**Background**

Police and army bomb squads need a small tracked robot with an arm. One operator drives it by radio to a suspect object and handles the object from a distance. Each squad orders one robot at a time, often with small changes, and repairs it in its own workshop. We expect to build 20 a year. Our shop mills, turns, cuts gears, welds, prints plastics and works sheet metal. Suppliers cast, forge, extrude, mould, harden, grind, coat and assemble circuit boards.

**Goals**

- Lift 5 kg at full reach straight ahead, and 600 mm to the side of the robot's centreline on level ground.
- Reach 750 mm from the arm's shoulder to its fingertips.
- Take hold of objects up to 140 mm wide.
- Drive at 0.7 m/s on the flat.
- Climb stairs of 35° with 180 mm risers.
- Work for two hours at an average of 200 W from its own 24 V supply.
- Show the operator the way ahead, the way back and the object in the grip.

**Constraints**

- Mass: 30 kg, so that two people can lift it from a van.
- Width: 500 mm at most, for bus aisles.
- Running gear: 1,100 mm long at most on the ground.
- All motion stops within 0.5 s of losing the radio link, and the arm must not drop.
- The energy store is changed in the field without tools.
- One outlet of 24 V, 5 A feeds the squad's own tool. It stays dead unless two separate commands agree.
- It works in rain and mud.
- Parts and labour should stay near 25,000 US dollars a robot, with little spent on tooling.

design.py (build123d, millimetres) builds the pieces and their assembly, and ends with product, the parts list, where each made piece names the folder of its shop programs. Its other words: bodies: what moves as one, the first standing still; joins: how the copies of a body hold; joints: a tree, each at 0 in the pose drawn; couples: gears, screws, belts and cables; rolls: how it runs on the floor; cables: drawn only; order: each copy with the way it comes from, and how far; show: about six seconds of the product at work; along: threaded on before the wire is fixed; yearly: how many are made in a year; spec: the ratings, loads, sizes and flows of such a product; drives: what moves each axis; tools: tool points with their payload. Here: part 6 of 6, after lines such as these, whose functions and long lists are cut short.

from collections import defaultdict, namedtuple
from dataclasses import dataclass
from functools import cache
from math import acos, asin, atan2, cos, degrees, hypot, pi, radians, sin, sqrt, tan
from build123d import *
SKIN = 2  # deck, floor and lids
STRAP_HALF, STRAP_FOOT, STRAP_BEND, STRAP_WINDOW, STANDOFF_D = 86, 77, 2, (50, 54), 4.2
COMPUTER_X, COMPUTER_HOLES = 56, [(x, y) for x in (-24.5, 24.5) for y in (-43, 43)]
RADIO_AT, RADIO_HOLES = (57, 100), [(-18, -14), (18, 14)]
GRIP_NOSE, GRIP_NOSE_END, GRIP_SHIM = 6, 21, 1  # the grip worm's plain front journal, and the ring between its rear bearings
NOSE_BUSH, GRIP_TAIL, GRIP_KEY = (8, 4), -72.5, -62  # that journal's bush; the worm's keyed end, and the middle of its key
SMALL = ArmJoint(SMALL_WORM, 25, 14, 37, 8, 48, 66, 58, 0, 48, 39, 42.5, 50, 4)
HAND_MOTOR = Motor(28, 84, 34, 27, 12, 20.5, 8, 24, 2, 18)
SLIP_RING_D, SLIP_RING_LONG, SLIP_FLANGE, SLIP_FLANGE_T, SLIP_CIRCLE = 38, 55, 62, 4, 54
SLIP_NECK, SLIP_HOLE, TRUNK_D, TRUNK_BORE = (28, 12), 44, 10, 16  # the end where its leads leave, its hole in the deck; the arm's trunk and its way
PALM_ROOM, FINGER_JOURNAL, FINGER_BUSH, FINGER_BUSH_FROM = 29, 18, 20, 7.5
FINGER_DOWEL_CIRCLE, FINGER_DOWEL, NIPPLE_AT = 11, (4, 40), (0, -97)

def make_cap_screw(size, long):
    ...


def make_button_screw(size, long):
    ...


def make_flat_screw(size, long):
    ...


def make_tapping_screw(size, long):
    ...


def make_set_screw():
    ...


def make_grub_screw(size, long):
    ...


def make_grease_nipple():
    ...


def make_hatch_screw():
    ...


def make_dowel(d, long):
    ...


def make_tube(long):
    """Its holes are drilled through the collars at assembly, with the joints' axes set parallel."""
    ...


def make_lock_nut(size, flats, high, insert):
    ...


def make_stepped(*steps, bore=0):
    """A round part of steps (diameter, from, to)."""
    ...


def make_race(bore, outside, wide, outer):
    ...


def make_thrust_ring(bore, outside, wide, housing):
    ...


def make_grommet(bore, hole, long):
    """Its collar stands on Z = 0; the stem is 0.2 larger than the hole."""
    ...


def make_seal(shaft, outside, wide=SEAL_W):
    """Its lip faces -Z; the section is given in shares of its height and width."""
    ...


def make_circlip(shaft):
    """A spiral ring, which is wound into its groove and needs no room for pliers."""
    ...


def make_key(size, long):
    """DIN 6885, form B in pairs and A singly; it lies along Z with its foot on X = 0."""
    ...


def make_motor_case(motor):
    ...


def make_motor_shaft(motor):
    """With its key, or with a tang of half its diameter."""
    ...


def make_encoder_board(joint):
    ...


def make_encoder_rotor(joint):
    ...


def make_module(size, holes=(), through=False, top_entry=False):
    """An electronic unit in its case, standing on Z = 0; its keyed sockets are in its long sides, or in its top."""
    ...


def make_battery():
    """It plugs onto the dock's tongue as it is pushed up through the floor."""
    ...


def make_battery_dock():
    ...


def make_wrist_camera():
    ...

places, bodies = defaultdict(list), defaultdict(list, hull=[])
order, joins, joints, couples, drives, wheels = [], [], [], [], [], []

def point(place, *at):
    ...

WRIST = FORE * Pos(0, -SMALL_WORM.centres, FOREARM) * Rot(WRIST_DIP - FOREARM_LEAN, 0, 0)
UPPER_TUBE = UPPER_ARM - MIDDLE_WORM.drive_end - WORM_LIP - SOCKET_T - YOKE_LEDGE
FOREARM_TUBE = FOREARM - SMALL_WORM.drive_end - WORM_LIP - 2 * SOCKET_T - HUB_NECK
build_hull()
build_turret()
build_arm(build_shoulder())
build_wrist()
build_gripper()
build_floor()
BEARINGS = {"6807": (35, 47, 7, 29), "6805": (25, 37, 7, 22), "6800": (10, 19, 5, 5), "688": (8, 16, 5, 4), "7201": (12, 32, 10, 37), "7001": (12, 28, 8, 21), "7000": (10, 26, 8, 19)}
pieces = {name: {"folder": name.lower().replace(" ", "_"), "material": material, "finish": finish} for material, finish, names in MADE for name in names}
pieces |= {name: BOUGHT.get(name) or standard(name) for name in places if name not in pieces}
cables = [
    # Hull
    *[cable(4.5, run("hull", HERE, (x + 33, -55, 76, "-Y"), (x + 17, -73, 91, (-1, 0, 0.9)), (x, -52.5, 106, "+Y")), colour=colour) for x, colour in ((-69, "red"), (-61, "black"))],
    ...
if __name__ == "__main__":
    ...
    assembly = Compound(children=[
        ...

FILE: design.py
        places["Upper tube"][0] * make_tube(UPPER_TUBE),  # Upper tube-1
        places["Forearm tube"][0] * make_tube(FOREARM_TUBE),  # Forearm tube-1
        *[at * make_set_screw() for at in places["Set screw"]],  # Set screw
        *[at * make_seal(30, 42) for at in places["Seal 30"]],  # Seal 30
        places["Small encoder board"][0] * make_encoder_board(SMALL),  # Small encoder board-1
        places["Small encoder rotor"][0] * make_encoder_rotor(SMALL),  # Small encoder rotor-1
        *[at * make_circlip(25) for at in places["Circlip 25"]],  # Circlip 25
        places["Grip motor case"][0] * make_motor_case(HAND_MOTOR),  # Grip motor case-1
        places["Grip motor shaft"][0] * make_motor_shaft(HAND_MOTOR),  # Grip motor shaft-1
        places["Roll motor case"][0] * make_motor_case(HAND_MOTOR),  # Roll motor case-1
        places["Roll motor shaft"][0] * make_motor_shaft(HAND_MOTOR),  # Roll motor shaft-1
        places["Wrist camera"][0] * make_wrist_camera(),  # Wrist camera-1
        places["Camera window"][0] * make_module((30, 28, 1)),  # Camera window-1
        places["Lock nut M4"][0] * make_lock_nut(4, 7, 3.2, 5),  # Lock nut M4-1
        *[at * make_thrust_ring(8, 16, 5, False) for at in places["Thrust bearing shaft washer"]],  # Thrust bearing shaft washer
        *[at * make_thrust_ring(8, 16, 5, True) for at in places["Thrust bearing housing washer"]],  # Thrust bearing housing washer
        places["Shim ring"][0] * make_stepped((10, 0, GRIP_SHIM), bore=8.05),  # Shim ring-1
        places["Nose bush"][0] * make_stepped((NOSE_BUSH[0] + 0.04, 0, NOSE_BUSH[1]), bore=GRIP_NOSE),  # Nose bush-1
        places["Grease nipple"][0] * make_grease_nipple(),  # Grease nipple-1
        *[at * make_stepped((26, -1, 0), (FINGER_BUSH + 0.04, 0, 8), bore=FINGER_JOURNAL) for at in places["Finger bush"]],  # Finger bush
        *[at * make_stepped((5.4, -0.9, 0), (7.9, 0, 2), bore=4) for at in places["Clinch nut"]],  # Clinch nut
        places["Radio"][0] * make_module((52, 42, 24), tuple(RADIO_HOLES)),  # Radio-1
        places["Battery"][0] * make_battery(),  # Battery-1
        places["Battery dock"][0] * make_battery_dock(),  # Battery dock-1
        *[at * make_hatch_screw() for at in places["Hatch screw"]],  # Hatch screw
        *[at * make_stepped((STANDOFF_D, 0, 8), bore=3) for at in places["Standoff"]],  # Standoff
        places["Computer"][0] * make_module((58, 95, 20), tuple(COMPUTER_HOLES), True),  # Computer-1
        *[at * make_race(*BEARINGS["6800"][:3], False) for at in places["Bearing 6800 inner ring"]],  # Bearing 6800 inner ring
        *[at * make_race(*BEARINGS["6800"][:3], True) for at in places["Bearing 6800 outer ring"]],  # Bearing 6800 outer ring
        *[at * make_race(*BEARINGS["6805"][:3], False) for at in places["Bearing 6805 inner ring"]],  # Bearing 6805 inner ring
        *[at * make_race(*BEARINGS["6805"][:3], True) for at in places["Bearing 6805 outer ring"]],  # Bearing 6805 outer ring
        *[at * make_race(*BEARINGS["6807"][:3], False) for at in places["Bearing 6807 inner ring"]],  # Bearing 6807 inner ring
        *[at * make_race(*BEARINGS["6807"][:3], True) for at in places["Bearing 6807 outer ring"]],  # Bearing 6807 outer ring
        places["Bearing 688 inner ring"][0] * make_race(*BEARINGS["688"][:3], False),  # Bearing 688 inner ring-1
        places["Bearing 688 outer ring"][0] * make_race(*BEARINGS["688"][:3], True),  # Bearing 688 outer ring-1
        *[at * make_race(*BEARINGS["7000"][:3], False) for at in places["Bearing 7000 inner ring"]],  # Bearing 7000 inner ring
        *[at * make_race(*BEARINGS["7000"][:3], True) for at in places["Bearing 7000 outer ring"]],  # Bearing 7000 outer ring
        *[at * make_race(*BEARINGS["7001"][:3], False) for at in places["Bearing 7001 inner ring"]],  # Bearing 7001 inner ring
        *[at * make_race(*BEARINGS["7001"][:3], True) for at in places["Bearing 7001 outer ring"]],  # Bearing 7001 outer ring
        *[at * make_race(*BEARINGS["7201"][:3], False) for at in places["Bearing 7201 inner ring"]],  # Bearing 7201 inner ring
        *[at * make_race(*BEARINGS["7201"][:3], True) for at in places["Bearing 7201 outer ring"]],  # Bearing 7201 outer ring
        *[at * make_button_screw(3, 12) for at in places["Button screw M3x12"]],  # Button screw M3x12
        *[at * make_button_screw(3, 5) for at in places["Button screw M3x5"]],  # Button screw M3x5
        *[at * make_button_screw(3, 6) for at in places["Button screw M3x6"]],  # Button screw M3x6
        *[at * make_button_screw(3, 8) for at in places["Button screw M3x8"]],  # Button screw M3x8
        *[at * make_button_screw(4, 12) for at in places["Button screw M4x12"]],  # Button screw M4x12
        *[at * make_button_screw(4, 40) for at in places["Button screw M4x40"]],  # Button screw M4x40
        *[at * make_button_screw(4, 45) for at in places["Button screw M4x45"]],  # Button screw M4x45
        *[at * make_button_screw(4, 6) for at in places["Button screw M4x6"]],  # Button screw M4x6
        *[at * make_button_screw(5, 12) for at in places["Button screw M5x12"]],  # Button screw M5x12
        *[at * make_cap_screw(2.5, 5) for at in places["Cap screw M2.5x5"]],  # Cap screw M2.5x5
        *[at * make_cap_screw(2.5, 6) for at in places["Cap screw M2.5x6"]],  # Cap screw M2.5x6
        *[at * make_cap_screw(2.5, 8) for at in places["Cap screw M2.5x8"]],  # Cap screw M2.5x8
        *[at * make_cap_screw(3, 10) for at in places["Cap screw M3x10"]],  # Cap screw M3x10
        *[at * make_cap_screw(3, 12) for at in places["Cap screw M3x12"]],  # Cap screw M3x12
        *[at * make_cap_screw(3, 14) for at in places["Cap screw M3x14"]],  # Cap screw M3x14
        *[at * make_cap_screw(3, 16) for at in places["Cap screw M3x16"]],  # Cap screw M3x16
        *[at * make_cap_screw(3, 4) for at in places["Cap screw M3x4"]],  # Cap screw M3x4
        *[at * make_cap_screw(3, 8) for at in places["Cap screw M3x8"]],  # Cap screw M3x8
        *[at * make_cap_screw(4, 10) for at in places["Cap screw M4x10"]],  # Cap screw M4x10
        *[at * make_cap_screw(4, 12) for at in places["Cap screw M4x12"]],  # Cap screw M4x12
        *[at * make_cap_screw(4, 16) for at in places["Cap screw M4x16"]],  # Cap screw M4x16
        *[at * make_cap_screw(4, 30) for at in places["Cap screw M4x30"]],  # Cap screw M4x30
        *[at * make_cap_screw(6, 25) for at in places["Cap screw M6x25"]],  # Cap screw M6x25
        *[at * make_dowel(3, 8) for at in places["Dowel 3x8"]],  # Dowel 3x8
        *[at * make_dowel(4, 14) for at in places["Dowel 4x14"]],  # Dowel 4x14
        *[at * make_dowel(*FINGER_DOWEL) for at in places["Dowel 4x40"]],  # Dowel 4x40
        *[at * make_flat_screw(3, 10) for at in places["Flat screw M3x10"]],  # Flat screw M3x10
        *[at * make_flat_screw(3, 12) for at in places["Flat screw M3x12"]],  # Flat screw M3x12
        *[at * make_flat_screw(3, 8) for at in places["Flat screw M3x8"]],  # Flat screw M3x8
        *[at * make_flat_screw(4, 10) for at in places["Flat screw M4x10"]],  # Flat screw M4x10
        *[at * make_flat_screw(4, 12) for at in places["Flat screw M4x12"]],  # Flat screw M4x12
        *[at * make_flat_screw(5, 10) for at in places["Flat screw M5x10"]],  # Flat screw M5x10
        *[at * make_flat_screw(5, 16) for at in places["Flat screw M5x16"]],  # Flat screw M5x16
        *[at * make_grommet(2, 4, 3) for at in places["Grommet 2x4x3"]],  # Grommet 2x4x3
        *[at * make_grommet(12, 16, 6) for at in places["Grommet 12x16x6"]],  # Grommet 12x16x6
        *[at * make_grommet(3.5, 6, 3) for at in places["Grommet 3.5x6x3"]],  # Grommet 3.5x6x3
        *[at * make_grommet(3, 6, 2) for at in places["Grommet 3x6x2"]],  # Grommet 3x6x2
        *[at * make_grommet(3, 6, 3) for at in places["Grommet 3x6x3"]],  # Grommet 3x6x3
        places["Grommet 5.5x8x6"][0] * make_grommet(5.5, 8, 6),  # Grommet 5.5x8x6-1
        *[at * make_grommet(5.5, 8, 2.5) for at in places["Grommet 5.5x8x2.5"]],  # Grommet 5.5x8x2.5
        *[at * make_grommet(5, 8, 2.5) for at in places["Grommet 5x8x2.5"]],  # Grommet 5x8x2.5
        places["Grommet 37x44x2"][0] * make_grommet(SLIP_RING_D - 1, SLIP_HOLE, SKIN),  # Grommet 37x44x2-1
        *[at * make_grub_screw(3, 3) for at in places["Grub screw M3x3"]],  # Grub screw M3x3
        places["Key 2x18"][0] * make_key(2, 18),  # Key 2x18-1
        *[at * make_key(3, 7) for at in places["Key 3x7"]],  # Key 3x7
        places["Key 4x8"][0] * make_key(4, 8),  # Key 4x8-1
        *[at * make_key(6, 10) for at in places["Key 6x10"]],  # Key 6x10
        *[at * make_key(6, 12) for at in places["Key 6x12"]],  # Key 6x12
        *[at * make_key(6, 18) for at in places["Key 6x18"]],  # Key 6x18
        *[at * make_key(8, 14) for at in places["Key 8x14"]],  # Key 8x14
        *[at * make_key(10, 12) for at in places["Key 10x12"]],  # Key 10x12
        *[at * make_key(10, 14) for at in places["Key 10x14"]],  # Key 10x14
        *[at * make_key(10, 18) for at in places["Key 10x18"]],  # Key 10x18
        *[at * make_tapping_screw(2.9, 9.5) for at in places["Tapping screw 2.9x9.5"]],  # Tapping screw 2.9x9.5
    ])

product = {
    "name": "Four-flipper bomb disposal robot",
    "yearly": 20,
    "pieces": pieces,
    "bodies": dict(bodies),
    # Screws in metal and the ring nuts get medium thread-locker. Worm bearings are shimmed to no end play,
    # and covers, lids and hub washers are bedded on non-setting sealant; neither is drawn
    "joins": joins,
    "joints": joints,
    "couples": couples,
    "drives": drives,
    # Load chart, kept by the computer: 5 kg at full reach ahead with the front flippers down, or 600 mm out to the side on level ground.
    "tools": [{"on": "Left jaw-1", "at": point(WRIST, 0, -215, 30), "payload_kg": 5}],
    "rolls": {"along": [0, -1, 0], "wheels": wheels},
    "cables": cables,
    "order": order,
    "show": [
        {"move": {"roll": 250, "front flippers": 55, "rear flippers": 35}, "seconds": 1.4},
        {"move": {"shoulder": 40, "elbow": -35, "wrist": -15, "left finger": 38}, "seconds": 1.4},
        {"move": {"left finger": 10}, "seconds": 0.6},
        {"move": {"shoulder": -15, "elbow": -50, "wrist": -60}, "seconds": 1.1},
        {"move": {"turret": -70, "wrist roll": 180}, "seconds": 1.1},
        {"move": {"roll": 0, "front flippers": 0, "rear flippers": 0, "turret": 0, "shoulder": 0, "elbow": 0, "wrist": 0, "wrist roll": 0, "left finger": 0}, "seconds": 1.6},
    ],
    "spec": {"grams": 30000, "volts": 24, "watts": 200, "run_hours": 2},
}
